We want a robot vacuum cleaner for flats with hard floors and low rugs, sold through supermarkets and web shops to people buying their first one. Plan on 50,000 a year. Factory cost has to stay under 50 euros, packed, so no room mapping. It must turn on the spot between chair legs 370 mm apart (loose bristles don't count), go under furniture with 105 mm of clearance, and weigh no more than 3.5 kg, because people carry it upstairs in one hand. It should sweep a path at least 130 mm wide, get dirt out of room edges, drive at 0.25 m/s or more, and cross rug edges and 5 mm door strips. It must not fall down stairs or mark furniture.

Rated power is 24 W from a 14.4 V pack, with 1.5 hours of cleaning per charge and a recharge within 6 hours. The dirt bin should hold 0.3 litres and empty without tools. Buyers also ask for an ultraviolet lamp on the floor side. It has to go out when the robot is picked up. It must work with our 24 V adapter (5.5 x 2.1 barrel plug), our 38 kHz remote, and our dock, whose two contacts meet the front of the robot at 36.7 and 52.7 mm above the floor, one above the other. Household appliance safety to IEC 60335 applies.

We have our own moulding hall, toolroom, paint line and assembly lines. Around us are the usual suppliers: sheet metal, die casting, turned parts, rubber, foam, extrusion, blow moulding, springs, motors, cells and circuit boards. Anything an appliance maker normally buys, we can get.

## Design

## What the targets leave to work with

I take 3.0 kg as the working mass, so the robot weighs 3.0 × 9.81 = 29.4 N. The handle carries all of that, and a driven wheel carries at most half, 14.7 N.

Power is the tight limit. Two wheel motors and a side-brush motor at 2.5 W, a brush motor at 6 W, a fan at 8 W, a lamp at 1 W and about 0.5 W of logic add up to 23 W by their ratings, of the 24 W allowed. The fan can therefore carry dust, but brushes have to lift the grit.

## A round body, packed flat

| Choice | Taken | Alternative | Why it loses |
|---|---|---|---|
| Plan | Round, radius 159 | Square, 320 wide | Its corners sweep 320 × √2 = 453 mm; the gap is 370 |
| Pickup | Two rollers and an 8 W fan | Fan alone | Without brushes it gets some 14 W, and must pull grit from a rug by air only |
| Cells | Twelve NiMH, 550 g | Four lithium, about 190 g | Saves mass that the 3.5 kg limit doesn't ask for, and adds cell protection and balancing |
| Fan | In the bin | In the body | Needs a second sealed air joint; in the bin it needs only two contacts |

The battery lies in front, the rollers behind the wheel axis and the bin at the rear. The pack stands from z 13.6 to 48.6, the main board lies over it at 56, the deck's top is at 75.5 and the touch panel's at 85.5. Only the remote's receiver dome reaches 92.

## Wheels that keep their grip

The wheels are 65 mm across and 265 mm apart. A 5500 rpm motor drives each through 52/12 × 48/12 × 43/12 = 62:1, giving just over 88 rpm and 0.30 m/s.

On a 5 mm strip, the lever from the edge to the axle is √(32.5² − 27.5²) = 17.3 mm. The wheel needs 14.7 × 17.3 = 254 N·mm, and the drive's peak is 300. Its rated 0.12 N·m at 88 rpm is 1.1 W, from a 2.5 W motor.

Each gear train sits in a swinging arm 56 mm long, which drops 56 × sin 23° = 22 mm. The arm turns on the sleeve round its own motor, so there is no separate pivot shaft. Its spring is to pull 10.2 N on a 30.5 mm lever, which is 10.2 × 30.5 / 56 = 5.6 N at the wheel. A much stronger spring would hold the robot up on half-dropped wheels. The price is less grip when a wheel hangs low.

## Lifting grit with two rollers

A bristle roller, 42 mm across, touches the floor. In front of it a rubber-vaned beater, 29 mm across, runs 1.5 mm above the floor in the opposite sense. One 7700 rpm motor turns the roller at 1050 rpm and, through an idler, the beater at 2100. The tufts span 39 × 3.85 + 1.5 = 152 mm.

The head hangs on trunnions and floats up 4°, about 7 mm at its rear, so a rug lifts it instead of jamming it. A flared rubber lip slides on the bin's front and keeps the air joint closed through that movement. At the right front, a side brush reaches 78 mm from its axis, about 53 mm past the rim, and sweeps edges inward at 180 rpm.

In the bin, air passes up through a felt into a 50 mm impeller, then through foam to the rear grille. Coarse dirt stays on the hood over the felt and in two side pockets.

## Finding stairs and furniture

One small infrared board serves nine places: five windows in the bumper and four lenses looking at the floor. One part number at 450,000 a year is cheaper than two special ones.

The bumper covers the front half from z 21 to 69.4. It has a studded rubber skin on a stiff carrier, moves 3 mm, and works a microswitch on each side. A similar switch opens as each wheel arm nears full drop, and either one cuts the lamp. So does any floor sensor that loses the floor, as tipping up the front alone needn't drop a wheel. The lamp shines through frosted quartz, because ordinary glass stops short ultraviolet.

## Materials and processes at 50,000 a year

| Pieces | Material | Process and what it asks |
|---|---|---|
| Chassis, battery door | PC-ABS V0 | Moulded; flame-retardant over, beside and under the battery; the chassis's battery, wheel and brush rooms open downward |
| Body shell, top cover, bin body, fan cover | ABS | Moulded, painted; the shell and bin part at the crease, z 40.5 |
| Handle | PC-ABS | Moulded, painted |
| Panel, keys, light guide, dome, bumper windows, floor sensor lenses, bin tray | PC | Moulded, tinted or clear |
| Other underside covers, cradles, wheel and brush gearcases, brush housing, guard, bumper carrier, filter frame and hood, bin lid and latch | ABS | Moulded, mostly 1.6 to 2.5 mm walls |
| Gears | Acetal against PA6 | Moulded; unlike plastics wherever two plastic gears mesh |
| Wheel hubs, brush gearcase lid | PA6-GF30 | Moulded |
| Caster fork, side gearcase, bearing caps, impeller | Acetal | Moulded |
| Caster roller, side-brush hub | PA6 | Moulded; the hub drilled for its tufts |
| Roller cores | ABS | Extruded, cut to length; one also drilled for tufts |
| Tyres | Natural rubber | Pressed |
| Bumper skin, rim strip, beater sleeve, duct seal | EPDM | Pressed |
| Pickup lip, felt, foams | EPDM sheet, felt, foam | Die-cut |
| Axles | Free-cutting steel | Turned, flats milled |
| Pinions | Brass | Turned and hobbed |
| Caster stem and pin, charging pins | Steel, brass | Cold-headed |
| Lamp hood, bin contacts | Aluminium, phosphor bronze | Stamped |

## Bought parts and leads

We buy the motors, pack, lamp, switches, bristles, sintered bushes, pins and screws. Three of the five motors are the same 370 size.

The main board has 25 sockets, most of them along its edges. The two charging leads use three-pin plugs, so they can't enter a motor's or switch's two-pin socket. Leads to the wheel arms, brush head and bumper have slack for the movement.

## Building it and emptying it

1. Fit sensors, lamp, switches and socket to the chassis.
2. Put in the side drive, the brush head and the wheel modules. Two cradles with three screws each hold the arms and the head's trunnions.
3. Add the caster, bumper and main board, plug in, and slide in the finished bin.
4. Build the top, and close it with six screws from below.
5. Fit covers, battery, rollers, guard and side brush.

The user presses the rear latch, pulls out the bin and swings its clear floor open. The roller guard comes off by a finger latch, the caster pulls out, and the battery door has two screws.

## Check against the brief

Three changes are still to come, and the model that follows doesn't have them: soft rubber on the front edges above the rim, flame-retardant plastic for the socket holder and the bin lid, and a bin that holds 0.3 l with its inlet clear. All three must be made before release.

| Target | Verdict |
|---|---|
| Turn within 370 mm | Met: the bumper's studs reach 164.5 mm from the wheel axis, a 329 mm circle |
| 105 mm clearance | Met: 92 mm at the dome |
| 3.5 kg, one hand | To be tested: 3.0 kg estimated; folding handle |
| 130 mm path | Met: 152 mm of bristles |
| Room edges | To be tested: the side brush reaches past the rim on the right only |
| 0.25 m/s | Met: 0.30 m/s at the motor's rated speed |
| Rugs, 5 mm strips | To be tested: torque suffices, and the side-brush hub and its screw stay 5.5 mm off the floor; at 3.5 mm the hub would have to ride over a strip on its rounded edge. The higher underside leaves about 4 mm of depth for the bristles |
| Stairs | To be tested: going straight, the front floor sensors see an edge 17 mm before the caster's roller gets there, 57 ms at 0.30 m/s; the stopping distance has to be worked out |
| No marks on furniture | Missed: the bumper's skin and the rim's strip are rubber, but from 77 mm up the front edges are hard. The two metal charging pins end 0.9 mm behind the studs' tops, as pins that stood proud would touch furniture first; whether a thin chair leg still reaches them between the studs has to be tried |
| 24 W, 14.4 V | Voltage met: twelve cells of 1.2 V. Power to be tested: the ratings add up to 23 W, before motor losses; with every motor at its rating these would take more than the last 1 W, so the board must cap the draw at 24 W |
| 1.5 hours | To be tested: 14.4 × 2.2 = 31.7 Wh allows a mean of 21 W, and the board is to hold 19 W; at a constant 24 W it lasts 79 minutes |
| 6-hour recharge | To be tested: 2.2 Ah × 1.2 / 0.5 A = 5.3 h |
| 0.3 l bin, no tools | Volume missed: estimated at 0.38 l filled to the lid, but about 0.13 l of that lies above the inlet, at z 32 to 44, and dirt that high blocks it; the bin must be enlarged until 0.3 l fits with the air still flowing. Tool-free emptying met |
| Lamp out when lifted | To be tested: it goes out when one wheel nears full drop or any floor sensor loses the floor; with the wheels' switches alone, tipping up the front would leave it lit |
| Adapter, dock, remote | Adapter and remote met: 5.5 x 2.1 jack, 38 kHz receiver. Dock to be tested: pins at 36.7 and 52.7 mm, but its contacts must reach them 0.9 mm behind the studs' tops |
| IEC 60335 | To be tested; the door under the battery is moulded in the chassis's PC-ABS V0, as plain ABS isn't flame-retardant, but the socket holder and the bin lid still carry live contacts in it |
| 50 euros at 50,000 a year | Not costed, and the packed cost has to be added up before release; NiMH cells, brushed drive motors, one motor size for three drives, one sensor board for nine places, and moulded gears serve it |

Three weak spots remain. The shell's rim, the top cover, the panel and the dome stand above the bumper, so furniture with a gap between 70 and 92 mm can catch them without a bump signal. The rim's front has a rubber strip 1 mm thick, let in flush, as the rim lies only 2 mm behind the bumper's studs. The edges above it need soft rubber too; how it fits round the panel and stays clear of the receiver's view has to be worked out. The board takes a lasting high wheel-motor current for a bump, which has to be tried on rugs. All floor sensors are in the front half, so the board keeps reversing short: never farther than the robot has just driven straight ahead. To leave the dock it backs only 20 mm, even if it was set there by hand, and turns on the spot, which its round body allows; the instructions keep the dock away from stairs, and leaving it has to be tried. And a full-power run on rugs would fall short of 1.5 hours, so the board is to slow the fan and brushes to hold the mean draw to 19 W, which costs pickup; 19 × 1.5 = 28.5 Wh keeps a tenth of the pack's rating in reserve. The board's software for this, for bumps by current and for short reversing isn't in the model yet.

design.py (build123d, millimetres) builds the pieces and their assembly, and ends with product, the parts list, where each made piece names the folder of its shop programs. Its other words: bodies: what moves as one, the first standing still; joins: how the copies of a body hold; joints: a tree, each at 0 in the pose drawn; after: joints that move first; stops: copies that meet at the end of a range; couples: gears, screws, belts and cables; followers: pushed along until they touch; rolls: how it runs on the floor; springs: their two ends; cables: drawn only; order: each copy with the way it comes from, and how far; show: about six seconds of the product at work; along: threaded on before the wire is fixed; bends: pressed aside as the other moves; limbs: a latch, tab or flap that bends as part of its piece; yearly: how many are made in a year; spec: the ratings, loads, sizes and flows of such a product; drives: what moves each axis. Part 1 of 5:

FILE: design.py
"""Forward is -y and its left is +x; bearings count from straight ahead toward +x."""
import collections
import functools
import math

from build123d import *


# Mouldings and screws
WALL, THIN, STOUT, DRAFT, SEAM, GLUE = 2.0, 1.6, 2.5, 1.0, 0.3, 0.05
BOSS_D, PILOT_D, CLEAR_D, CUP_D = 6.5, 2.3, 3.2, 10.0  # for 2.9 tapping screws
SMALL_BOSS_D, SMALL_PILOT_D, SMALL_CLEAR_D = 4.8, 1.7, 2.4  # for 2.2 tapping screws
SCREW_L, SMALL_SCREW_L, LONG_SCREW_L = 9.5, 6.5, 16

# Motors: the can, its shaft and bearing boss, and the thread and distance of its two face screws
Can = collections.namedtuple("Can", "d length shaft boss_d boss_h thread holes")
CAN_370, CAN_385, CAN_FLAT = Can(24.4, 31, 2, 6.4, 1.5, 3, 17), Can(27.7, 38, 2.3, 10, 2.5, 2.5, 16), Can(30, 9, 2, 6.4, 1.5, 2, 17)
THREAD_PITCH = {2: 0.4, 2.5: 0.45, 3: 0.5}

# Body
BODY_R, FLOOR_Z, FLAT_R, FLOOR_SLOPE = 159, 10, 137, 0.48
SKIRT_Z, CREASE_Z, RIM_Z, DECK_Z, SHOULDER_Z = 21, 40.5, 70, 73.5, 77.3
DECK_TOP = DECK_Z + WALL
CHASSIS_R, CHASSIS_FRONT_R, COVER_R, COVER_STEP_R = 156.3, 150.6, 151, 146
TOWER_Z, TOWER_BORE = 58, 7
RIM_STRIP = (1, 154, -20)  # thickness, inner radius, and the y of its ends
BODY_SCREWS = [(33, -93.5), (92, -22.5), (104, 81)]  # and their mirror images

# Top
CROWN_R, PANEL_Z, PANEL_T, PANEL_FRONT_R, BEVEL_W = 2200, 85.5, 2.2, 141, 9
COVER_Z, COVER_T = PANEL_Z - PANEL_T - 0.1, 2.75
PANEL_EDGE = [(82, -128), (82, -100), (81.5, -70), (79.5, -35), (75, -4), (67, 19), (53, 33), (29, 39.5), (0, 41)]
MOAT = [(-1.0, 33), (0.3, 33), (1.3, 31), (1.9, 26), (2.0, 20), (2.0, 17), (2.0, 16)]  # depth and width at the last seven of those points
KEYS = [(0, -27, 34), (-38, 14, 19), (0, 14, 19), (38, 14, 19)]  # x, y, diameter of the lit ring
RING_W, GUIDE_Z, GUIDE_T = 1.3, 81, 1.4
HANDLE_Y, HANDLE_Z, HANDLE_TOP, HANDLE_T, HANDLE_PIN_D = -72.5, 78, 82.3, 3, 4.2
HANDLE_HOLE = (64, -91.5, -99, -65, -59)  # half width; front corner and crest; rear corner and crest
HANDLE_PLATE = (62, -89.5, -97, -70, -65)
HANDLE_WELL_Z, HANDLE_LEDGE, TOUCH_PEG_D = 69.9, 10.8, 5.4
DOME_R, DOME_Y, DOME_L, RECEIVER_Y = 16.5, -110, 29, -118
RECEIVER_WAY_D = 6.5  # passes the receiver's four-way JST SH plug
COVER_SCREWS, COVER_SCREW_Z = [(74, -78), (118, 58), (45, -120)], 66.5
TOUCH_BOARD, TOUCH_Z, TOUCH_SCREWS = (-54, 54, -50, 30), 77.6, [(-46, -40), (46, -40), (-19, 25), (19, 25)]

# Bumper
BUMPER_Z, BUMPER_TOP, BUMPER_TRAVEL, BUMPER_END_Y, BUMPER_CORNER_R = SKIRT_Z, RIM_Z - 0.6, 3, -1.3, 14
CARRIER_IN_R, CARRIER_R, CARRIER_MID_Z = 154, 156.5, 36
SKIN_R, STUD_D, STUD_H, STUD_PITCH, STUD_COUNT, STUD_ROWS = 158.7, 8, 1.8, 4.25, 40, (30, 59.5)
WINDOW_L, WINDOW_H, WINDOW_Z, WINDOW_PITCH, WINDOW_SEAT_R = 70, 15.5, 44.7, 35.3, 155.2
WINDOWS = [k * WINDOW_PITCH for k in range(-2, 3)]
WINDOW_REBATE = 1.7  # round a window, with room for the scar of the gate on its flange
CHARGE_PIN_D, CHARGE_PIN_PITCH, CHARGE_BOSS_D, CHARGE_TIP_R = 3.5, 16, 7, 159.6  # the pins end behind the studs' tops
GUIDE_POST, TAB_Z, TAB_END_Y, SHELF_W, SHELF_END, FIN_T = (29, -138), 35.5, -129, 9, 72, 3  # the shelf ends at a bearing
BUMPER_SPRING_X, BUMPER_SPRING_Y, BUMPER_SPRING_L = 16, -151, 16
SENSOR_BOARD, SENSOR_STANDOFF, SCREEN_T, BOARD_T, MAIN_BOARD_T = (18, 10), 5, 6, 1.2, 1.6

# Underside
DOOR_X, DOOR_FRONT, DOOR_REAR, DOOR_SCREW, GRIP_YS = 47, -98, -16.5, (52, -78), (-68, -60.5, -53)
BAY_X, BAY_FRONT, BAY_REAR, BAY_Z, BATTERY = 46.9, -88.3, -17.5, 50, (92.5, 69.5, 35)  # for sleeved 4/5 sub-C cells of up to 23
BATTERY_Z, DOOR_TONGUE = 13.6, (40, 46, -14.2)  # from x to x, and its tip
LEAD_POCKET, CONNECTOR, CONNECTOR_Y = (-22, 8, -95.6), (10.4, 5.6, 20), -91.4  # in front of the battery
WHEEL_COVER_FRONT, WHEEL_COVER_SCREWS = -68.5, [(53.5, -19.5, 12.6), (123, -72, 16.5)]  # x, y, height of the seat
CORNER_SCREW = (116.5, 89.5, 21)
CLIFF_SENSORS, CLIFF_LENS, CLIFF_Z = [(140, -20.5), (140, 20.5), (142.3, -69.5), (142.3, 69.5)], (22, 12.6), 17  # radius, bearing
SCALLOP_L, SCALLOP_Z = 40, 15
EYE_X, PRISM_W, PRISM_ANGLE = 6.9, 3.4, 35  # a sensor's emitter and receiver; the prisms cross their axes on the floor
LAMP_AT, LAMP_TURN, LAMP_WINDOW, LAMP_WINDOW_T = (70, -93), 35, (32, 20), 1.5
LAMP_Z, LAMP_D, LAMP_L, LAMP_MOUNT_D, LAMP_MOUNT_X = 21, 6, 46, 9, 20.5
HOOD, HOOD_T, HOOD_Z, HOOD_SCREWS = (46, 22, 12), 0.5, 26, [(19.5, 7.2), (-19.5, -7.2)]
SOCKET_BEARING, SOCKET_W, SOCKET_TOP, SOCKET_DEPTH = -117, 32, 56, 11
MAIN_BOARD, MAIN_Z = (-80, 80, -86, -16), 56
MAIN_SCREWS, WHEEL_LEAD_SLOT = [(74, -52), (38, -74), (38, -30)], (59, 65, -47, -35)  # and their mirror images

# Wheels
WHEEL_D, WHEEL_W, WHEEL_X, AXLE_Y, RIM_D = 65, 20, 122.5, 4, 54
TREAD_COUNT, TREAD_RIB, TREAD_DEPTH, TREAD_GAP = 32, 2.5, 2.2, (2, 3.2)  # notches in a row, the rib between the rows, and a notch's depth and widths
AXLE_Z = WHEEL_D / 2
PINION = (0.5, 12)  # module and teeth of every motor's pinion
WHEEL_STAGES = [(0.5, 12, 52), (0.6, 12, 48), (0.8, 12, 43)]  # module, driver, driven
WHEEL_SHAFTS = [sum(m * (a + b) / 2 for m, a, b in WHEEL_STAGES[:k]) for k in range(4)]
WHEEL_PLANES = [(2.2, 4.2), (4.9, 8.4), (8.8, 13.3)]  # the three meshes, from the back of the gearcase
ARM_L, ARM_X, ARM_W, ARM_NOSE_R, ARM_TAIL_R, ARM_DROP = WHEEL_SHAFTS[-1], 106, 15.3, 14.5, 20.5, 23
PIVOT_Y = AXLE_Y - ARM_L
SLEEVE_L, SLEEVE_R, SADDLE_XS = 26, 14.2, (82, 103.5)
CRADLE_Z, CRADLE_SCREWS = 17.3, [(63.3, -62), (99, -29), (79, -25)]
LUG_Z, LUG_END, LUG_T, HOOK_D, ARM_SPRING_X, ARM_SPRING_L = 63, 4, 4.6, 4, 108.8, 62
ARM_SCREWS = [(-9.8, 0), (42, 16), (42, -16)]
AXLE_D, AXLE_FLATS, BUSH_D, BUSH_L, BUSH_GRIP = 6, 4.8, 9, 4, 0.1
GEAR_PIN_D, GEAR_PIN_L, PIN_BOSS_D, WHEEL_PIN_ZS = 2, 14, 4.6, (0.6, 1.6)  # each pin is shut in at both ends
WELL_FRONT, WELL_STEP, WELL_X, TUNNEL_X = -48, 26, 145.5, (104.7, 122.5)
MOTOR_ROOF_Z, TUNNEL_Z = 47.6, AXLE_Z + ARM_TAIL_R + 0.6
SWITCH, SWITCH_HOLES, PLUNGER_H = (12.8, 6.5, 5.8), 6.5, 3  # subminiature microswitch with a long-travel plunger

# Caster
CASTER_Y, CASTER_WELL_D, CASTER_D, CASTER_W, CASTER_TRAIL, FORK_D = -121, 47, 26, 20, 7, 44
CASTER_ROOF_Z, STEM_D, STEM_TOP, STEM_RING, CASTER_PIN_D, THRUST_D = 31, 5, 58, (4, 0.8), 3, 7.4

# Side brush
SIDE_AT, SIDE_DISH_D, SIDE_DISH_Z, SIDE_HUB_D, SIDE_REACH, SIDE_TURN = (-102, -87.5), 39, 15, 26, 78, 10
SIDE_STAGES, SIDE_LINE, SIDE_Z = [(0.5, 12, 75), (0.5, 12, 58)], -18, 23
SIDE_SHAFTS = [sum(m * (a + b) / 2 for m, a, b in SIDE_STAGES[k:]) for k in range(3)]  # motor, pin and brush, from the brush
SIDE_EARS, SIDE_H, SIDE_SHAFT_D, SIDE_HEX = [(33.5, 16.5), (37, -15.5), (6.5, -19.5)], 8.6, 7, 5.5

# Brush head; places are (y, z)
HEAD_X, HEAD_FRONT, HEAD_REAR, HEAD_STEP = 103, -12, 82, 75
ROLLER_AT, ROLLER_D, ROLLER_CORE_D, BEATER_AT, BEATER_D, BEATER_SHAFT_D = (48, 21), 42, 13, (12.5, 16), 29, 12
ROLLER_XS, CHEVRON_X, TUFT_PITCH, TUFT_TWIST, TUFT_ROWS, TUFT_COUNT = (-77, 82.5), 2, 3.85, 1.9, 3, 40  # twist in degrees a millimetre
BRISTLE_D, BRISTLE_DEPTH, ROLLER_END, ROLLER_PIN, BEATER_CORE_D = 1.5, 2.8, (18, 2), (2.5, 16), 9
BEATER_XS, BEATER_COLLAR, VANE_COUNT, VANE_T, VANE_EDGE = (-74, 80), (16, 2.5), 4, 1.6, (2, 4.6, 1.2)  # an edge's width at its ends and middle, and its thickness
VANE_RIB_XS, VANE_SLIT_XS = (-51, -17, 17, 51), (-27, 5, 37)
HOUSING_XS, HOUSING_Z, GUARD_Z, DUCT_X, DUCT_ZS = (-78, 87.5), 17.5, 5, 55, (32.5, 43.5)
SEAL_FLARE, SEAL_T, SEAL_PRESS, SEAL_LAND_X = 9.5, 0.9, 0.4, 67.5  # the duct seal's spread beyond the bore, its wall, how far the bin bends it back, and half its land on the bin
BRUSH_MOTOR_AT, BRUSH_MOTOR_PAD = (22, 52), 1
BRUSH_STAGES, IDLER_TEETH, BEATER_TEETH = [(0.5, 12, 66), (0.8, 24, 32)], 28, 16
BRUSH_CASE_W, BRUSH_CASE_SCREWS = 16.4, [(-3.5, 41), (69.5, 50.5), (69.5, 18), (-3.5, 19)]
HEAD_PIVOT, HEAD_LIFT, HEAD_ARM_X, HEAD_ARM_T, TRUNNION_D, TRUNNION_L = (-23, 38), 4, 68, 3.6, 6, 10.6  # the head floats through so many degrees
HANGER, HANGER_Z, HANGER_D, HANGER_WASHER = (66, 48), 55, 6, (3.2, 9, 0.8)  # and its mirror image
PEG, JOURNAL_D, JOURNAL_PLAY, CAP_D = 4, 8, 0.2, 9  # the play lets nylon swell in its bush
CHEEK_X, CHEEK_YS, CHEEK_Z, CHEEK_BEVEL, GUARD_POCKET_Y, GUARD_LATCH_Y = 101.2, (-8.5, 72.5), 6.5, 7, 49.5, 60.5
REAR_RAIL_X, REAR_RAIL_YS = -86, (77, 79)
FRONT_RAIL_YS, FRONT_RAIL_Z, GUARD_CLIP_XS, GUARD_LUG_YS = (-8.5, -3.5), 14, (-30, 45), (27, 61)
LIP_XS, LIP_T, LIP_FOOT, LIP_LEAN, LIP_NOTCHES, LIP_NOTCH = (-76.5, 84.5), 1, 6, 25, 22, (2, 1.2)

# Bin
BIN_X, TRAY_X, BIN_FRONT, BIN_BEARING, BIN_TOP = 97, 93, 85, 135, 69.7
BIN_GATE = (SEAL_LAND_X + 7, BIN_FRONT - 2, CREASE_Z)
FAN_COVER_X, FAN_COVER_Y, GRILLE_Z, GRILLE_PITCH, LATCH_WINDOW = 41, 148, 33.5, 2.8, (14, 54, 68)
GRILLE_ROWS, GRILLE_SLOT, GRILLE_XS = 6, (16, 1.5), (1.2, 19.4)
FAN_Y, FAN_EYE_D, IMPELLER_D, FAN_DECK, FAN_DECK_X, SCROLL_TOP, FAN_ROOM_X = 117, 28, 50, (45, 47), 61, 56.5, 42.5
FILTER_EDGE, FILTER_Z, FILTER_RING_Y, FILTER_RING_D = [(78, 90.5, 3), (78, 119, 6), (36, 141, 6)], 21, 127, 30  # half of its outline
FILTER_SPOKES, SPOKE_W, FILTER_HOOK_XS, FILTER_HOOK_W = (0, 38, 71, 97), 1.4, (50, 17), 6  # bearings; the hooks in front and behind
PLENUM_Z, PLENUM_SCREW = 29.4, (54, 114)  # and its mirror image
TRAY_HINGE, TRAY_EAR_XS, TRAY_LUG_X, TRAY_LUG_R, TRAY_PIN, TRAY_SWING = (150.2, 19.3), (38, 41), 43.9, 2.2, (2, 6), 155.5  # at y, z
TRAY_CLIP_XS, TRAY_CLIP_YS, TRAY_RIB_XS = (90.4, 92), (99, 105), (83, 97)
TRAY_CLIP_GRIP, TRAY_CLIP_BEND, LATCH_TRAVEL, BIN_PULL = 0.6, 5.5, 3.2, 110
LID_SCREWS, PLATE_SCREWS, CONTACT_AT = [(52, 94), (56, 137)], [(33.5, 97), (33.5, 132)], (9, 66)  # and their mirror images
FAN_COVER_SCREW, LATCH_Y, LATCH_SPRING_Y, LATCH_SPRING_L = (37.9, 36), 150, 154.3, 6.5
LEAF_T, LEAF_W, LEAF_SCREW_Y, LEAF_BEND_Y, LEAF_ANGLES = 0.3, 6, 48, 53, (12, 40)

ADD, CUT, KEEP, ASIDE = Mode.ADD, Mode.SUBTRACT, Mode.INTERSECT, Mode.PRIVATE


def polar(r, bearing):
    return r * math.sin(math.radians(bearing)), -r * math.cos(math.radians(bearing))


def both(points):
    """The points and their mirror images on the other side of the robot."""
    return [(side * p[0], *p[1:]) for side in (1, -1) for p in points]


def floor_z(r):
    return FLOOR_Z + max(r - FLAT_R, 0) * FLOOR_SLOPE


def crown_z(apex, r):
    return apex - CROWN_R + math.sqrt(CROWN_R**2 - r**2)


def lean(height, angle=DRAFT):
    return abs(height) * math.tan(math.radians(angle))


def meet(a, ra, b, rb):
    """The point ra from a and rb from b, to the left of the way from a to b."""
    way = math.atan2(b[1] - a[1], b[0] - a[0]) + math.acos((ra**2 + math.dist(a, b) ** 2 - rb**2) / (2 * ra * math.dist(a, b)))
    return a[0] + ra * math.cos(way), a[1] + ra * math.sin(way)


# Sketches


def outline(*corners):
    """A polygon; a corner (x, y, r) is rounded."""
    with BuildSketch() as sketch:
        Polygon(*[c[:2] for c in corners], align=None)
        for x, y, r in [c for c in corners if len(c) > 2 and c[2]]:
            fillet(sketch.vertices().sort_by_distance((x, y, 0))[0], r)
    return sketch.sketch


def symmetric(*half):
    return outline(*half, *[(-c[0], *c[1:]) for c in reversed(half)])


def rect(x0, x1, y0, y1, r=0):
    return outline((x0, y0, r), (x1, y0, r), (x1, y1, r), (x0, y1, r))


def discs(d, points=((0, 0),)):
    with BuildSketch() as sketch:
        with Locations(*[tuple(p[:2]) for p in points]):
            Circle(d / 2)
    return sketch.sketch


def stadium(length, width, at=(0, 0), turn=0):
    with BuildSketch() as sketch:
        with Locations(at):
            SlotOverall(length, width, rotation=turn)
    return sketch.sketch


def hexagon(across_flats):
    with BuildSketch() as sketch:
        RegularPolygon(across_flats / 2, 6, major_radius=False)
    return sketch.sketch


def grown(sketch, by):
    return Sketch([Face(face.outer_wire().offset_2d(by, kind=Kind.INTERSECTION)) for face in sketch.faces()]) if by else sketch


def pair(sketch):
    return sketch + sketch.mirror(Plane.YZ)


def around(sketch, count):
    return Sketch() + [sketch.rotate(Axis.Z, 360 * k / count) for k in range(count)]


def belt(circles):
    """The outline that wraps the circles (x, y, r), taken anticlockwise."""
    normal = lambda a, b: math.atan2(b[1] - a[1], b[0] - a[0]) - math.acos((a[2] - b[2]) / math.dist(a[:2], b[:2]))
    on = lambda c, angle: (c[0] + c[2] * math.cos(angle), c[1] + c[2] * math.sin(angle))
    with BuildSketch() as sketch:
        with BuildLine():
            for before, this, after in zip([circles[-1], *circles], circles, [*circles[1:], circles[0]]):
                start, end = normal(before, this), normal(this, after)
                ThreePointArc(on(this, start), on(this, start + (end - start) % math.tau / 2), on(this, end))
                Line(on(this, end), on(after, end))
        make_face()
    return sketch.sketch


def teeth(module, count, shift=0.0):
    """An involute spur gear, 20 degrees, with a tooth on +x, thinned for backlash."""
    pressure = math.radians(20)
    pitch = module * count / 2
    base, root, tip = pitch * math.cos(pressure), pitch + module * (shift - 1.25), pitch + module * (shift + 1)
    involute = lambda r: math.tan(a := math.acos(min(base / r, 1))) - a
    half = lambda r: module * (math.pi / 2 + 2 * shift * math.tan(pressure) - 0.1) / 2 / pitch + involute(pitch) - involute(r)
    at = lambda r, k, side: (r * math.cos(a := math.tau * k / count + side * half(r)), r * math.sin(a), 0)
    edges = []
    for k in range(count):
        edges += [Edge.make_three_point_arc(at(root, k, -1), at(pitch, k, -1), at(tip, k, -1)), Edge.make_line(at(tip, k, -1), at(tip, k, 1)),
                  Edge.make_three_point_arc(at(tip, k, 1), at(pitch, k, 1), at(root, k, 1)), Edge.make_line(at(root, k, 1), at(root, k + 1, -1))]
    return Sketch([Face(Wire(edges))])


# Features: each joins, cuts or trims the part that is being built, or is kept aside


def feature(shape, mode):
    if mode != ASIDE:
        add(shape, mode=mode)
    return shape


def pull(sketch, z0, z1, mode=ADD, draft=DRAFT, on=Plane.XY):
    """Extrudes the sketch from height z0 to z1 over the plane, narrowing by the draft."""
    with BuildPart() as prism:
        extrude(sketch, amount=z1 - z0, dir=(0, 0, 1))
    solids = prism.solids()
    if draft:
        solids = [s.draft([f for f in s.faces() if abs(f.normal_at().Z) < 0.5], Plane.XY, math.copysign(1, z1 - z0) * draft) for s in solids]
    return feature(Part([s.moved(on.location * Pos(0, 0, z0)) for s in solids]), mode)


def straight(sketch, z0, z1, mode=ADD, on=Plane.XY):
    return pull(sketch, z0, z1, mode, 0, on)


def hole(d, points, z0, z1, on=Plane.XY):
    return straight(discs(d, points), z0, z1, CUT, on)


def turn(profile, mode=ADD, at=((0, 0),), on=Plane.XY):
    """Revolves a profile of (radius, height) about each of the points."""
    with BuildPart() as turned:
        revolve(Plane.XZ * (profile if isinstance(profile, Sketch) else outline(*profile)), Axis.Z)
    return feature(Part([s.moved(on.location * Pos(*p[:2])) for p in at for s in turned.solids()]), mode)


def facing(bearing, z=0):
    """The upright plane through the robot's axis whose heights run outward at that bearing."""
    return Plane((0, 0, z), x_dir=(*polar(1, bearing + 90), 0), z_dir=(*polar(1, bearing), 0))


def level(at, angle=0):
    return Plane((*at, 0)).rotated((0, 0, angle))


def bosses(points, z0, z1, small=False, depth=None, on=Plane.XY):
    """Screw bosses from z0 to z1, with the pilot hole entering at z1."""
    d, pilot = (SMALL_BOSS_D, SMALL_PILOT_D) if small else (BOSS_D, PILOT_D)
    pull(discs(d + 2 * lean(z1 - z0), points), z0, z1, on=on)
    depth = depth or abs(z1 - z0)
    pull(discs(pilot + lean(depth, 0.8), points), z1, z1 + math.copysign(depth, z0 - z1), CUT, 0.8, on)


def bush_seat(d, points, mouth, floor):
    """A press seat with a lead-in and a shoulder; a gear or wheel stands before its mouth."""
    r, lead = (d - BUSH_GRIP) / 2, math.copysign(1.1, floor - mouth)
    turn([(0, mouth), (r + 0.25, mouth), (r, mouth + lead), (r, floor), (0, floor)], CUT, points)


# Top


def crown(apex, mode=ASIDE, upto=60):
    """The solid between the crowned surface through that apex and a level plane."""
    reach = BODY_R + 20
    with BuildSketch() as section:
        with BuildLine():
            ThreePointArc((0, apex), (reach / 2, crown_z(apex, reach / 2)), (reach, crown_z(apex, reach)))
            Polyline((reach, crown_z(apex, reach)), (reach, upto), (0, upto), (0, apex))
        make_face()
    return turn(section.sketch, mode)


@functools.cache
def panel_stations():
    """Points round the panel's sides and rear, each with its outward normal."""
    points = [Vector(*p) for p in [*PANEL_EDGE, *[(-x, y) for x, y in PANEL_EDGE[-2::-1]]]]
    edge = Edge.make_spline(points)
    return [(p, edge.tangent_at(p).cross(Vector(0, 0, 1))) for p in points]


def panel_outline(grow=0.0):
    points = [p + out * grow for p, out in panel_stations()]
    with BuildSketch() as sketch:
        with BuildLine():
            Spline(*points)
            Polyline(points[-1], (points[-1].X, -BODY_R), (points[0].X, -BODY_R), points[0])
        make_face()
        Circle(PANEL_FRONT_R + grow, mode=KEEP)
    return sketch.sketch


def along_panel(stations, sections):
    """A loft round the panel through sections of (distance out, height over the crown)."""
    lifted = lambda p, height: Vector(p.X, p.Y, crown_z(COVER_Z, math.hypot(p.X, p.Y)) + height)
    return Solid.make_loft([Wire.make_polygon([lifted(p + out * w, h) for w, h in section]) for (p, out), section in zip(stations, sections)])


def cushion(sizes, grow=0.0):
    """The handle's outline: straight ends and bowed sides."""
    x, front, front_crest, rear, rear_crest = sizes
    x, front, front_crest, rear, rear_crest = x + grow, front - grow, front_crest - grow, rear + grow, rear_crest + grow
    with BuildSketch() as sketch:
        with BuildLine():
            ThreePointArc((-x, front), (0, front_crest), (x, front))
            Line((x, front), (x, rear))
            ThreePointArc((x, rear), (0, rear_crest), (-x, rear))
            Line((-x, rear), (-x, front))
        make_face()
        fillet(sketch.vertices(), 3.5 + grow)
    return sketch.sketch


def bullet(grow=0.0, mode=ASIDE):
    """The receiver dome's form: half an ellipsoid on the deck, with a hollow, sloping back."""
    with BuildSketch() as section:
        Ellipse(DOME_R + grow, DOME_L + grow)
        add(rect(0, DOME_R + 5, -DOME_L - 5, DOME_L + 5), mode=KEEP)
    with BuildPart() as form:
        revolve(section.sketch.rotate(Axis.Y, 90).moved(Pos(0, DOME_Y, DECK_TOP)), Axis((0, 0, DECK_TOP), (0, 1, 0)))
        straight(rect(-30, 30, DOME_Y - 40, DOME_Y + 8), DECK_TOP - 1 - max(grow, 0), DECK_TOP + 30, KEEP)
        turn([(0, DECK_TOP - 5), (41 - grow, DECK_TOP - 5), (51 - grow, DECK_TOP + 20), (0, DECK_TOP + 20)], CUT, [(0, DOME_Y + 45.5)])
    return feature(form.part, mode)


def bin_outline(x, r, grow=0.0, front=BIN_FRONT):
    """The bin from above: half width x, flaring along the seams to radius r."""
    shift = grow * math.sqrt(2)
    far = polar(BODY_R + 40, BIN_BEARING)
    return symmetric((x + grow, front - grow), (x + grow, x + grow - shift), (far[0], far[1] - shift), (far[0], BODY_R + 40)) & discs(2 * r)


def shell_openings():
    """Where the skirt is cut away for the bumper, the bin and the socket holder."""
    end = BUMPER_END_Y + BUMPER_TRAVEL + SEAM
    side = outline((-BODY_R - 10, 0), (end + lean(RIM_Z, 3) / 2, 0), (end - lean(RIM_Z, 3) / 8, RIM_Z, BUMPER_CORNER_R), (-BODY_R - 10, RIM_Z))
    return [straight(side, -BODY_R - 10, BODY_R + 10, ASIDE, Plane.YZ),
            pull(bin_outline(BIN_X, BODY_R + 15, SEAM + lean(RIM_Z - 10)), 10, RIM_Z, ASIDE),
            straight(symmetric((SOCKET_W / 2 + 0.2 + lean(SOCKET_TOP - 10), 10), (SOCKET_W / 2 + 0.2, SOCKET_TOP + 0.2)), BODY_R - 15, BODY_R + 10, ASIDE, facing(SOCKET_BEARING))]


def rim_rebate(gap=0.0):
    """The room in the front of the shell's shoulder for its soft strip"""
    thick, inner, end = RIM_STRIP
    face, top, reach = BODY_R - 0.5 - thick + gap, SHOULDER_Z - thick + gap, BODY_R + 5
    with BuildPart() as room:
        turn([(inner + gap, RIM_Z - 1), (reach, RIM_Z - 1), (reach, SHOULDER_Z + 1), (inner + gap, SHOULDER_Z + 1)])
        turn([(0, RIM_Z - 2), (face, RIM_Z - 2), (face, top, 6.3 - thick), (0, top)], CUT)
        straight(rect(-reach, reach, -reach, end - gap), RIM_Z - 2, SHOULDER_Z + 2, KEEP)
    return room.part


def make_rim_strip():
    """Flush with the shell's shoulder, and notched at its centre mark"""
    with BuildPart() as strip:
        turn([(BODY_R - 9, RIM_Z), (BODY_R - 0.48, RIM_Z), (BODY_R - 0.6, SHOULDER_Z, 6.3), (BODY_R - 9, SHOULDER_Z)])
        add(rim_rebate(GLUE), mode=KEEP)
        straight(rect(-1, 1, -BODY_R - 1, -BODY_R + 4), RIM_Z - 1, RIM_Z + 2.8, CUT)
    return strip.part


def make_body_shell():
    with BuildPart() as shell:
        # Skirt, rounded shoulder and deck
        turn([(0, DECK_Z), (BODY_R - 5.2, DECK_Z), (BODY_R - 2.9, RIM_Z + 0.8), (BODY_R - 2.3, SKIRT_Z), (BODY_R - 0.4, SKIRT_Z), (BODY_R, CREASE_Z),
              (BODY_R - 0.6, SHOULDER_Z, 6.3), (COVER_R + 0.2, SHOULDER_Z), (COVER_R + 0.15, DECK_TOP), (0, DECK_TOP)])
        for opening in [*shell_openings(), rim_rebate()]:
            add(opening, mode=CUT)
        straight(rect(-1, 1, -BODY_R - 1, -BODY_R + 4), RIM_Z - 1, RIM_Z + 2.8, CUT)  # centre mark
        straight(rect(-10, 10, BODY_R - 10, BODY_R - 2.8), RIM_Z - 1, DECK_Z - 0.6, CUT)  # keeper of the bin latch
        # Well under the handle, with its two stops and the pads under its pivots
        pull(cushion(HANDLE_HOLE, 0.2), DECK_Z + 1, HANDLE_WELL_Z - WALL)
        pull(cushion(HANDLE_HOLE, -1.7), DECK_TOP, HANDLE_WELL_Z, CUT)
        stop_y = HANDLE_Y + HANDLE_TOP - HANDLE_T - HANDLE_Z
        straight(pair(rect(26, 42, stop_y - STOUT, stop_y)), HANDLE_WELL_Z, HANDLE_WELL_Z + 4.5)
        pull(discs(3.4, both([(25, HANDLE_PLATE[1])])), HANDLE_WELL_Z, HANDLE_TOP - HANDLE_LEDGE)
        straight(pair(rect(HANDLE_HOLE[0] - 1.4, HANDLE_HOLE[0] + 2.5, HANDLE_Y - 1.5, HANDLE_Y + 1.5)), DECK_TOP, HANDLE_Z - HANDLE_PIN_D / 2 - 0.1)
        # Bosses for the chassis, cups for the cover's screws, posts for the touch board
        bosses(both(BODY_SCREWS[1:]), DECK_Z, TOWER_Z + WALL, depth=12)
        bosses(both(BODY_SCREWS[:1]), HANDLE_WELL_Z - 0.5, TOWER_Z + WALL, depth=8.5)
        pull(discs(CUP_D + 1.4, both(COVER_SCREWS)), DECK_Z, COVER_SCREW_Z)
        pull(discs(BOSS_D + 1.1, both(COVER_SCREWS)), DECK_TOP, COVER_SCREW_Z + WALL, CUT)
        hole(CLEAR_D, both(COVER_SCREWS), COVER_SCREW_Z, DECK_Z)
        straight(discs(SMALL_BOSS_D, TOUCH_SCREWS), DECK_Z - 1.5, DECK_Z)
        straight(discs(SMALL_BOSS_D, TOUCH_SCREWS), DECK_TOP, TOUCH_Z)
        hole(SMALL_PILOT_D, TOUCH_SCREWS, DECK_Z - 1.5, TOUCH_Z)
        straight(discs(TOUCH_PEG_D), DECK_TOP, TOUCH_Z + BOARD_T)
        # Ribs that guide the bin and stiffen the deck
        pull(pair(rect(29.2, 30.8, BIN_FRONT + 3, 146) + rect(79.2, 80.8, BIN_FRONT + 3, 126)), DECK_Z, RIM_Z)
        # Posts that keep the four microswitches down on their pegs
        for x, y, z in (DROP_SWITCH, BUMP_SWITCH):
            pull(discs(3.8, both([(x, y + SWITCH[1] - 2)])), DECK_Z, z + SWITCH[2] + 0.2)
        # Ways for the touch board's plug and the receiver's leads, and room for the bin contacts' screws
        straight(rect(-14, 14, -51, -38, 2), DECK_Z, DECK_TOP, CUT)
        hole(RECEIVER_WAY_D, [(0, RECEIVER_Y)], DECK_Z, DECK_TOP)
        straight(rect(-16, 16, LEAF_SCREW_Y - 10, LEAF_BEND_Y + 2, 2), DECK_Z, DECK_TOP, CUT)
    return shell.part


def make_top_cover():
    stations = panel_stations()
    moat = [*MOAT, *MOAT[-2::-1]]
    depths = [0, 0, *[max(depth, 0) for depth, _ in moat], 0, 0]
    rise, step_z = PANEL_Z - COVER_Z, crown_z(COVER_Z, COVER_STEP_R)
    with BuildPart() as cover:
        # Crowned skin with a stepped edge
        with BuildSketch(Plane.XZ):
            with BuildLine():
                ThreePointArc((0, COVER_Z), (70, crown_z(COVER_Z, 70)), (COVER_STEP_R, step_z))
                under = (COVER_STEP_R - 1, crown_z(COVER_Z - COVER_T, COVER_STEP_R - 1))
                Polyline((COVER_STEP_R, step_z), (COVER_STEP_R + 1.5, SHOULDER_Z + 0.2), (COVER_R - 0.6, SHOULDER_Z), (COVER_R - 0.2, SHOULDER_Z - 0.4),
                         (COVER_R - 0.1, DECK_TOP), (COVER_STEP_R, DECK_TOP), under)
                ThreePointArc(under, (70, crown_z(COVER_Z - COVER_T, 70)), (0, COVER_Z - COVER_T))
                Line((0, COVER_Z - COVER_T), (0, COVER_Z))
            make_face()
        revolve(axis=Axis.Z)
        # Moat round the panel's rear, fading out along the sides
        add(along_panel(stations[2:-2], [[(3, -1), (6, -WALL - max(d, -0.4)), (BEVEL_W + 2, -WALL - max(d, -0.4)), (w + 3, -1)] for d, w in moat]))
        add(along_panel(stations[2:-2], [[(5, 3), (5, -d), (BEVEL_W + 1, -d), (w + 2, 0.55 - min(d, 0)), (w + 2, 3)] for d, w in moat]), mode=CUT)
        # Bevelled frame of the panel
        front = [(PANEL_FRONT_R - 2, DECK_TOP + 1.6), (COVER_R - 1.5, DECK_TOP + 1.6), (PANEL_FRONT_R, crown_z(PANEL_Z, PANEL_FRONT_R) + 0.6), (PANEL_FRONT_R - 2, crown_z(PANEL_Z, PANEL_FRONT_R) + 0.6)]
        with BuildPart(mode=ASIDE) as frame:
            add(along_panel(stations, [[(-1, -1), (-1, rise + 0.3), (0.6, rise + 0.3), (BEVEL_W + 1.2, -d - 0.45), (BEVEL_W - 2, -d - 0.9)] for d in depths]))
            add(turn(front, ASIDE) & straight(rect(-PANEL_EDGE[0][0] - 0.3, PANEL_EDGE[0][0] + 0.3, -BODY_R, 0), RIM_Z, PANEL_Z, ASIDE))
            turn([(0, RIM_Z), (COVER_R - 1.5, RIM_Z), *front[1:3], (PANEL_FRONT_R - 20, PANEL_Z + 3), (0, PANEL_Z + 3)], KEEP)
        add(frame.part)
        add(straight(panel_outline(0.15), RIM_Z, PANEL_Z + 5, ASIDE) - crown(COVER_Z), mode=CUT)
        # Collar round the handle, notched for its pivots
        pull(cushion(HANDLE_HOLE), COVER_Z - 3, DECK_TOP + 0.1)
        straight(cushion(HANDLE_HOLE), COVER_Z - 3, PANEL_Z + 1)
        crown(PANEL_Z, CUT, upto=PANEL_Z + 10)
        pull(cushion(HANDLE_HOLE, -1.4), PANEL_Z, DECK_TOP, CUT)
        notch = discs(HANDLE_PIN_D + 0.3, [(HANDLE_Y, HANDLE_Z)]) + rect(HANDLE_Y - HANDLE_PIN_D / 2 - 0.15, HANDLE_Y + HANDLE_PIN_D / 2 + 0.15, DECK_TOP, HANDLE_Z)
        straight(notch, -HANDLE_HOLE[0] - 3, HANDLE_HOLE[0] + 3, CUT, Plane.YZ)
        # Ribs that stand on the deck, openings for the dome and the touch board, and screw bosses
        ribs = pair(rect(24.2, 25.8, 68, 128) + rect(69.2, 70.8, 58, 110) + rect(111.2, 112.8, -60, 40)) + rect(-100, 100, 84.2, 85.8)
        add(pull(ribs, COVER_Z, DECK_TOP + 0.1, ASIDE) & crown(COVER_Z - 1))
        bullet(0.3, CUT)
        straight(rect(TOUCH_BOARD[0] - 1, TOUCH_BOARD[1] + 1, TOUCH_BOARD[2] - 1, TOUCH_BOARD[3] + 0.5, 6), DECK_TOP, PANEL_Z, CUT)
        for x, y in COVER_SCREWS:
            bosses(both([(x, y)]), crown_z(COVER_Z, math.hypot(x, y)) - 1.2, COVER_SCREW_Z + WALL, depth=8.3)
    return cover.part


def make_touch_panel():
    with BuildPart() as panel:
        straight(panel_outline(), RIM_Z, PANEL_Z + 1)
        crown(PANEL_Z, KEEP)
        crown(PANEL_Z - PANEL_T, CUT)
        straight(cushion(HANDLE_HOLE, 0.15), RIM_Z, PANEL_Z + 1, CUT)
        bullet(0.15, CUT)
        for x, y, d in KEYS:
            hole(d + SEAM, [(x, y)], RIM_Z, PANEL_Z + 1)
    return panel.part


def key_top(key):
    return crown_z(PANEL_Z, math.hypot(*key[:2]))


def make_light_guide():
    """Carries the light of the touch board's lamps into a ring round each key."""
    with BuildPart() as guide:
        straight(belt([(*KEYS[0][:2], KEYS[0][2] / 2 + 3), (*KEYS[3][:2], KEYS[3][2] / 2 + 3), (*KEYS[1][:2], KEYS[1][2] / 2 + 3)]), GUIDE_Z, GUIDE_Z + GUIDE_T)
        for key in KEYS:
            turn([(key[2] / 2 - RING_W, GUIDE_Z + GUIDE_T), (key[2] / 2, GUIDE_Z + GUIDE_T), (key[2] / 2, key_top(key)), (key[2] / 2 - RING_W, key_top(key))], at=[key])
    return guide.part


def key_cap(key):
    r, height = key[2] / 2 - RING_W - 0.12, key_top(key) - GUIDE_Z - GUIDE_T - GLUE
    with BuildPart() as cap:
        turn([(0, 0), (r - 0.4, 0), (r, 0.4), (r, height), (0, height)])
    return cap.part


def make_start_key():
    return key_cap(KEYS[0])


def make_mode_key():
    return key_cap(KEYS[1])


def make_receiver_dome():
    with BuildPart() as dome:
        bullet(0, ADD)
        bullet(-THIN, CUT)
        straight(rect(-30, 30, DOME_Y - 40, DOME_Y + 20), DECK_TOP - 5, DECK_TOP, CUT)
    return dome.part


def make_handle():
    x = HANDLE_PLATE[0]
    with BuildPart() as handle:
        straight(cushion(HANDLE_PLATE), HANDLE_TOP - HANDLE_T, HANDLE_TOP)
        fillet(handle.edges().group_by(Axis.Z)[-1], 0.8)
        # Finger ledge, stiffening rib, cheeks and pivots
        for reach, y in ((45, HANDLE_PLATE[1]), (55, HANDLE_PLATE[1] + 5.5)):
            pull(rect(-reach, reach, y - 1.2, y + 1.2, 1.1), HANDLE_TOP - HANDLE_T, HANDLE_TOP - HANDLE_LEDGE)
        cheek = outline((HANDLE_Y - 14, HANDLE_TOP - 1), (HANDLE_Y - 3, HANDLE_Z - 2.4), (HANDLE_Y + 2.2, HANDLE_Z - 2.4), (HANDLE_Y + 2.3, HANDLE_TOP - 1))
        for side in (1, -1):
            end_view = outline((side * (x - 3.2), HANDLE_TOP), (side * x, HANDLE_TOP), (side * x, HANDLE_Z), (side * (x - 0.1), HANDLE_Z - 3), (side * (x - 3), HANDLE_Z - 3))
            add(straight(cheek, -x, x, ASIDE, Plane.YZ) & straight(end_view, -HANDLE_Y - 5, -HANDLE_Y + 20, ASIDE, Plane.XZ))
            straight(discs(HANDLE_PIN_D, [(HANDLE_Y, HANDLE_Z)]), side * (x - 1), side * (x + 4.5), on=Plane.YZ)
    return handle.part


# Bumper

BUMPER_LEAN = 0.7
CARRIER_FACE = [(CARRIER_R - lean(CARRIER_MID_Z - BUMPER_Z, BUMPER_LEAN), BUMPER_Z), (CARRIER_R, CARRIER_MID_Z), (CARRIER_R - lean(RIM_Z - CARRIER_MID_Z, BUMPER_LEAN), RIM_Z)]


def bumper_side(z0):
    return outline((-BODY_R - 10, z0), (BUMPER_END_Y, z0), (BUMPER_END_Y - 0.5, BUMPER_TOP, BUMPER_CORNER_R), (-BODY_R - 10, BUMPER_TOP))


def pane(grow=0.0, pins=False):
    """A bumper window, seen from outside; the middle one has two lugs for the charging pins."""
    sketch = stadium(WINDOW_L + 2 * grow, WINDOW_H + 2 * grow)
    return sketch + discs(CHARGE_BOSS_D + 2 * grow, [(0, side * CHARGE_PIN_PITCH / 2) for side in (1, -1)]) if pins else sketch


def window_way(bearing, grow, reach=BODY_R):
    """The way through the carrier for a window, cored from the front or from a side, whichever is nearer."""
    way = 90 * round(bearing / 90)
    half, skew = WINDOW_L / 2 + grow, math.radians(bearing - way)
    ends = [side * half * math.cos(skew) + math.sqrt(r**2 - half**2) * math.sin(skew) for side in (1, -1) for r in (WINDOW_SEAT_R, CARRIER_R)]
    section = rect(min(ends), max(ends), -WINDOW_H / 2 - grow, WINDOW_H / 2 + grow, 3) if bearing else pane(grow, True)
    return straight(section, 90, reach, ASIDE, facing(way, WINDOW_Z))


def make_bumper_carrier():
    """The stiff bow under the skin"""
    inside = [(CARRIER_IN_R + CARRIER_R - r, z) for r, z in CARRIER_FACE]
    with BuildPart() as carrier:
        turn([*CARRIER_FACE, *inside[::-1]])
        straight(bumper_side(BUMPER_Z - 1), -BODY_R - 5, BODY_R + 5, KEEP, Plane.YZ)
        seat = straight(discs(2 * WINDOW_SEAT_R), 0, RIM_Z, ASIDE)
        for bearing in WINDOWS:
            add(window_way(bearing, -1), mode=CUT)
            add(window_way(bearing, WINDOW_REBATE) - seat, mode=CUT)
        # Slotted tabs, and seats with pegs for the springs
        x, y = GUIDE_POST
        tabs = pair(rect(x - 6, x + 6, -BODY_R, TAB_END_Y, 1.5))
        pads = pair(rect(BUMPER_SPRING_X - 3.2, BUMPER_SPRING_X + 3.2, -BODY_R, BUMPER_SPRING_Y))
        straight(tabs & discs(2 * CARRIER_IN_R + 1.5), TAB_Z, TAB_Z + WALL)
        straight(pads & discs(2 * CARRIER_IN_R + 1.5), CARRIER_MID_Z - 2.6, CARRIER_MID_Z + 1.5)
        straight(discs(3.4, both([(BUMPER_SPRING_X, CARRIER_MID_Z)])) & rect(-30, 30, CARRIER_MID_Z - 2, CARRIER_MID_Z + 1.5), -BUMPER_SPRING_Y, -BUMPER_SPRING_Y - 3, on=Plane.XZ)
        # A shelf keeps each flank stiff, and a fin far out on it works that side's switch
        edge, taper = CARRIER_IN_R - SHELF_W, SHELF_END - 10
        flank = outline((x - 6, -BODY_R - 5), (x - 6, 0), polar(edge - 1, taper), polar(CARRIER_IN_R, SHELF_END), polar(BODY_R + 60, SHELF_END), (BODY_R, -BODY_R - 5))
        straight(pair((discs(2 * CARRIER_IN_R + 1.5) - discs(2 * edge)) & flank), TAB_Z, TAB_Z + WALL)
        straight(pair(stadium(BOSS_D - 1.2 + BUMPER_TRAVEL - 0.3, BOSS_D - 1.2, (x, y - BUMPER_TRAVEL / 2), 90)), TAB_Z, TAB_Z + WALL, CUT)
        fin_x, top = BUMP_SWITCH[0] + PLUNGER_X, BUMP_SWITCH[2] + SWITCH[2] - 0.5
        fins = pair(rect(fin_x - FIN_T / 2, fin_x + FIN_T / 2, -BODY_R, FIN_END_Y)) & discs(2 * CARRIER_IN_R + 3)
        straight(fins, TAB_Z, CARRIER_MID_Z)
        pull(fins, CARRIER_MID_Z, top, draft=BUMPER_LEAN)
    return carrier.part


def make_bumper_skin():
    inside = [(r + GLUE, z) for r, z in CARRIER_FACE]
    with BuildPart() as stud:
        turn([(0, SKIN_R - 0.4), (STUD_D / 2 + 0.4, SKIN_R - 0.4), (STUD_D / 4, SKIN_R + STUD_H), (0, SKIN_R + STUD_H)])
    with BuildPart() as skin:
        turn([*inside[:2], (inside[2][0], BUMPER_TOP), (SKIN_R, BUMPER_TOP, 0.8), (SKIN_R, BUMPER_Z, 1.2)])
        straight(bumper_side(BUMPER_Z - 1), -BODY_R - 5, BODY_R + 5, KEEP, Plane.YZ)
        add([facing((k - (STUD_COUNT - 1) / 2) * STUD_PITCH, z).location * stud.part for k in range(STUD_COUNT) for z in STUD_ROWS])
        for bearing in WINDOWS:
            straight(pane(0.15, bearing == 0), 140, BODY_R + 5, CUT, facing(bearing, WINDOW_Z))
    return skin.part


def bumper_window(pins):
    """Built straight ahead. The boss on its back carries the sensor board."""
    front, drum = facing(0, WINDOW_Z), lambda r: straight(discs(2 * r), 0, RIM_Z, ASIDE)
    with BuildPart() as window:
        add(pull(pane(0.1, pins), 150, BODY_R, ASIDE, on=front) & drum(SKIN_R - 0.6))
        add(straight(pane(1.1, pins), 140, BODY_R, ASIDE, front) & drum(CARRIER_R - 0.18))  # flange
        add(drum(WINDOW_SEAT_R + GLUE), mode=CUT)
        bosses([(0, 0)], WINDOW_SEAT_R + 0.5, WINDOW_SEAT_R - SENSOR_STANDOFF, small=True, depth=6, on=front)
        if pins:
            holes = [(0, side * CHARGE_PIN_PITCH / 2) for side in (1, -1)]
            straight(discs(CHARGE_BOSS_D - 0.6, holes), SKIN_R - 1, SKIN_R, on=front)
            hole(CHARGE_PIN_D - 0.02, holes, 150, BODY_R + 1, front)
    return window.part


def make_bumper_window():
    return bumper_window(False)


def make_centre_window():
    return bumper_window(True)


def make_light_screen():
    """Self-adhesive black foam round a sensor's boss, squeezed by its board; it keeps the emitter's light off the receiver"""
    half = SENSOR_BOARD[1] / 2
    with BuildPart() as screen:
        straight(rect(-half, half, -half, half, 1) - discs(SMALL_BOSS_D + 0.2), 0, SCREEN_T)
    return screen.part


def make_charging_pin():
    """z = 0 under the head."""
    r, tip = CHARGE_PIN_D / 2, CHARGE_TIP_R - SKIN_R
    with BuildPart() as pin:
        turn([(0, -6), (r - 0.3, -6), (r, -5.5), (r, 0), (r + 0.9, 0), (r + 0.9, tip, 0.5), (0, tip)])
    return pin.part


# Chassis and its covers

ARM_SLOT_END = PIVOT_Y + LUG_T / 2 / math.cos(math.radians(ARM_DROP)) + lean(TUNNEL_Z + WALL - AXLE_Z, ARM_DROP)
DROP_SWITCH = (119.4, ARM_SLOT_END + 2.6, TUNNEL_Z + WALL)  # middle of the plunger's face, and its bed
TUNNEL_NOSE, PLUNGER_X = PIVOT_Y - ARM_NOSE_R - 1.2, 2.5
FIN_END_Y = TUNNEL_NOSE - STOUT + lean(TAB_Z - FLOOR_Z) - BUMPER_TRAVEL - 0.05  # the tunnel's front wall stops the bumper's fin
BUMP_SWITCH = (DROP_SWITCH[0], FIN_END_Y + PLUNGER_H + 0.1, TUNNEL_Z + WALL)
ARM_SPRING_POST = (ARM_SPRING_X, PIVOT_Y + HOOK_D + ARM_SPRING_L)
SIDE_FRAME, LAMP_FRAME = level(SIDE_AT, SIDE_LINE), level(LAMP_AT, LAMP_TURN)
CLIFF_FRAMES = [level(polar(r, bearing), bearing) for r, bearing in CLIFF_SENSORS]
SOCKET_BACK_R = BODY_R - SOCKET_DEPTH - WALL
COVER_SEATS = both([(*DOOR_SCREW, FLOOR_Z + 2.6), *WHEEL_COVER_SCREWS, CORNER_SCREW])


def under(rise=0.0, mode=ASIDE):
    """All that lies below the underside, raised by so much."""
    reach = BODY_R + 30
    return turn([(0, 0), (reach, 0), (reach, floor_z(reach) + rise), (FLAT_R, FLOOR_Z + rise), (0, FLOOR_Z + rise)], mode)


def cup_d(seat):
    return CUP_D + (2 if seat[2] > 20 else 0)


def door_outline():
    x, y = DOOR_SCREW
    return symmetric((DOOR_X, DOOR_REAR), (DOOR_X, y + 6), (x + 6, y + 6, 5.5), (x + 6, y - 6, 5.5), (DOOR_X, y - 6), (DOOR_X, DOOR_FRONT, 10))


def wheel_cover_outline():
    x, y, _ = WHEEL_COVER_SCREWS[1]
    inner = DOOR_X + SEAM
    return outline((inner, HEAD_FRONT - 1.6), (inner, WHEEL_COVER_FRONT), (x - 5.6, WHEEL_COVER_FRONT), (x - 5.6, y - 5.6, 5), (x + 5.6, y - 5.6, 5), (x + 5.6, y + 6, 2),
                   (TUNNEL_X[1] + 1, y + 10), (TUNNEL_X[1] + 1, WELL_FRONT), (TUNNEL_X[0], WELL_FRONT), (TUNNEL_X[0], HEAD_FRONT - 1.6))


def corner_cover_outline():
    edge = BIN_X + 1.2
    return outline((edge, HEAD_STEP + 0.4), (HEAD_X + 2, HEAD_STEP + 0.4), (140, 70, 4), (110.5, 109), (edge, edge - 1.7)) & discs(2 * CHASSIS_R - 3)


def cradle_outline():
    """The plate under the wheel motor, and the part behind it that lies in a recess."""
    _, (ear_x, ear_y), (x, _) = CRADLE_SCREWS
    rear = rect(HEAD_ARM_X - TRUNNION_L / 2 - 0.9, x + 4.2, -38, HEAD_PIVOT[0] + 4.5, 2) + stadium(14, 8, (ear_x, ear_y - 3), 90)
    return rect(WHEEL_LEAD_SLOT[0] - 0.8, SADDLE_XS[1] + 2.2, TUNNEL_NOSE + 0.7, -33.7, 2), rear


def scallop(on, grow):
    """The dished flare at both ends of a front cliff sensor's recess."""
    (length, width), low = CLIFF_LENS, FLOOR_Z - (0 if grow else 0.5)
    side = symmetric((SCALLOP_L / 2 + 2 * grow, low), (length / 2 - 1 + grow, SCALLOP_Z + grow))
    return on.location * (straight(side, -width, width, ASIDE, Plane.XZ) & pull(stadium(SCALLOP_L + 4 * grow, width + 0.6 + 2 * grow), low, CLIFF_Z + grow, ASIDE))


def hanger_cups(grow):
    """The wells in the roof over the brush head, each with room for a washer that moves forward as the head rises."""
    return pair(stadium(HANGER_WASHER[1] + 4 + 2 * grow, HANGER_WASHER[1] + 2 + 2 * grow, (HANGER[0], HANGER[1] - 0.7), 90))


def tongue_ways(y0, y1):
    return pair(rect(DOOR_TONGUE[0] - 0.5, DOOR_TONGUE[1] + 0.5, y0, y1))

def chassis_rooms(grow=0.0):
    """The rooms that open downward; grown by a wall, they give the walls round them."""
    start = FLOOR_Z - (0 if grow else 0.5)
    room = lambda sketch, top, on=Plane.XY, draft=DRAFT: pull(grown(sketch, grow), start, top + min(grow, WALL), ASIDE, draft, on)
    rooms = [room(rect(-BAY_X, BAY_X, BAY_FRONT, BAY_REAR, 10), BAY_Z, draft=0.5), room(rect(*LEAD_POCKET, BAY_FRONT + 8, 2), BAY_Z), room(rect(-HEAD_X, HEAD_X, HEAD_FRONT, HEAD_STEP, 2), RIM_Z),
             room(bin_outline(BIN_X, BODY_R + 15, 1, HEAD_STEP - 5), RIM_Z), room(discs(CASTER_WELL_D, [(0, CASTER_Y)]), CASTER_ROOF_Z),
             room(discs(STEM_D + 6.4, [(0, CASTER_Y)]), CASTER_ROOF_Z + 4.3),
             turn([(0, start), (SIDE_DISH_D / 2 + grow, start), (SIDE_HUB_D / 2 + 1 + grow, SIDE_DISH_Z + grow), (0, SIDE_DISH_Z + grow)], ASIDE, [SIDE_AT]),
             room(rect(-LAMP_WINDOW[0] / 2 - 0.15, LAMP_WINDOW[0] / 2 + 0.15, -LAMP_WINDOW[1] / 2 - 0.15, LAMP_WINDOW[1] / 2 + 0.15, 1), FLOOR_Z + THIN, LAMP_FRAME),
             *[room(rect(-CLIFF_LENS[0] / 2 - 0.3, CLIFF_LENS[0] / 2 + 0.3, -CLIFF_LENS[1] / 2 - 0.3, CLIFF_LENS[1] / 2 + 0.3, 3.3), CLIFF_Z, on) for on in CLIFF_FRAMES],
             *[scallop(on, grow) for on in CLIFF_FRAMES[:2]]]
    (y, z), half = HEAD_PIVOT, TRUNNION_D / 2 + 0.15 + lean(HEAD_PIVOT[1] - FLOOR_Z)
    arch = straight(belt([(AXLE_Y, AXLE_Z - 0.5, WHEEL_D / 2 + 2.5 + grow), (AXLE_Y - 2, 0, WHEEL_D / 2 + 6 + grow)]), 100, BODY_R, ASIDE, Plane.YZ)
    left = [room(rect(WHEEL_LEAD_SLOT[0] - 1.5, TUNNEL_X[0] + 8, TUNNEL_NOSE, -33, 3), MOTOR_ROOF_Z), room(rect(*TUNNEL_X, TUNNEL_NOSE, WELL_STEP, 2), TUNNEL_Z),
            room(rect(WHEEL_X - 2, WELL_X, -50, 50), RIM_Z) & arch, room(grown(cradle_outline()[1], 0.45), CRADLE_Z),
            room(rect(HEAD_ARM_X - TRUNNION_L / 2 - 0.7, HEAD_ARM_X + TRUNNION_L / 2 + 0.7, y - half, y + half), z + TRUNNION_D / 2 + 0.15),
            room(rect(HEAD_ARM_X - HEAD_ARM_T / 2 - 1.1, HEAD_ARM_X + HEAD_ARM_T / 2 + 1.1, y - 7.3, HEAD_FRONT + 4), z + 6.5)]
    return [*rooms, *left, *[one.mirror(Plane.YZ) for one in left]]


def chassis_recesses(grow=0.0):
    """Where the covers and their screw cups lie flush in the underside."""
    outlines = [door_outline(), wheel_cover_outline(), corner_cover_outline()]
    layer = under(WALL + grow)
    left = [straight(grown(sketch, SEAM + grow), FLOOR_Z - 0.5, SKIRT_Z + 5, ASIDE) & layer for sketch in outlines]
    cups = [pull(discs(cup_d(seat) + 0.8 + 2 * grow, [seat]), FLOOR_Z - 0.5, seat[2] + WALL + grow, ASIDE) for seat in COVER_SEATS]
    return [*left, *[one.mirror(Plane.YZ) for one in left[1:]], *cups]


def saddle(x, z0, z1):
    """Half a bearing for the wheel arm's sleeve: a rib from z0 to z1."""
    r = SLEEVE_R - lean(ARM_X - x - 2.2, 0.5) + 0.11
    reach = (TUNNEL_NOSE - 0.3, -33) if z0 > z1 else (PIVOT_Y - ARM_NOSE_R + 1.5, PIVOT_Y + ARM_NOSE_R - 1.5)
    return pull(rect(x, x + 2.2, *reach), z0, z1, ASIDE, 0.6) - straight(discs(2 * r, [(PIVOT_Y, AXLE_Z)]), x - 1, x + 4, ASIDE, Plane.YZ)


def connector_outline(grow=0.0):
    w, d, _ = CONNECTOR
    return rect(-w / 2 - grow, w / 2 + grow, -d / 2 - grow, d / 2 + grow)


def switch_pegs(at):
    x, y, z = at
    straight(discs(2.05, both([(x + side * SWITCH_HOLES / 2, y + SWITCH[1] - 1.6) for side in (1, -1)])), z, z + 3)


def stem_bore(grow=0.0):
    """The caster's long bearing, drafted toward its mouth, which leads the O-ring in"""
    r, mouth = (STEM_D + 0.15) / 2 + grow, CASTER_ROOF_Z + 4
    wide = r + lean(STEM_TOP - mouth, 0.5)
    return turn([(0, mouth), (wide + 0.3, mouth), (wide, mouth + 1.2), (r, STEM_TOP - grow), (0, STEM_TOP - grow)], ASIDE, [(0, CASTER_Y)])
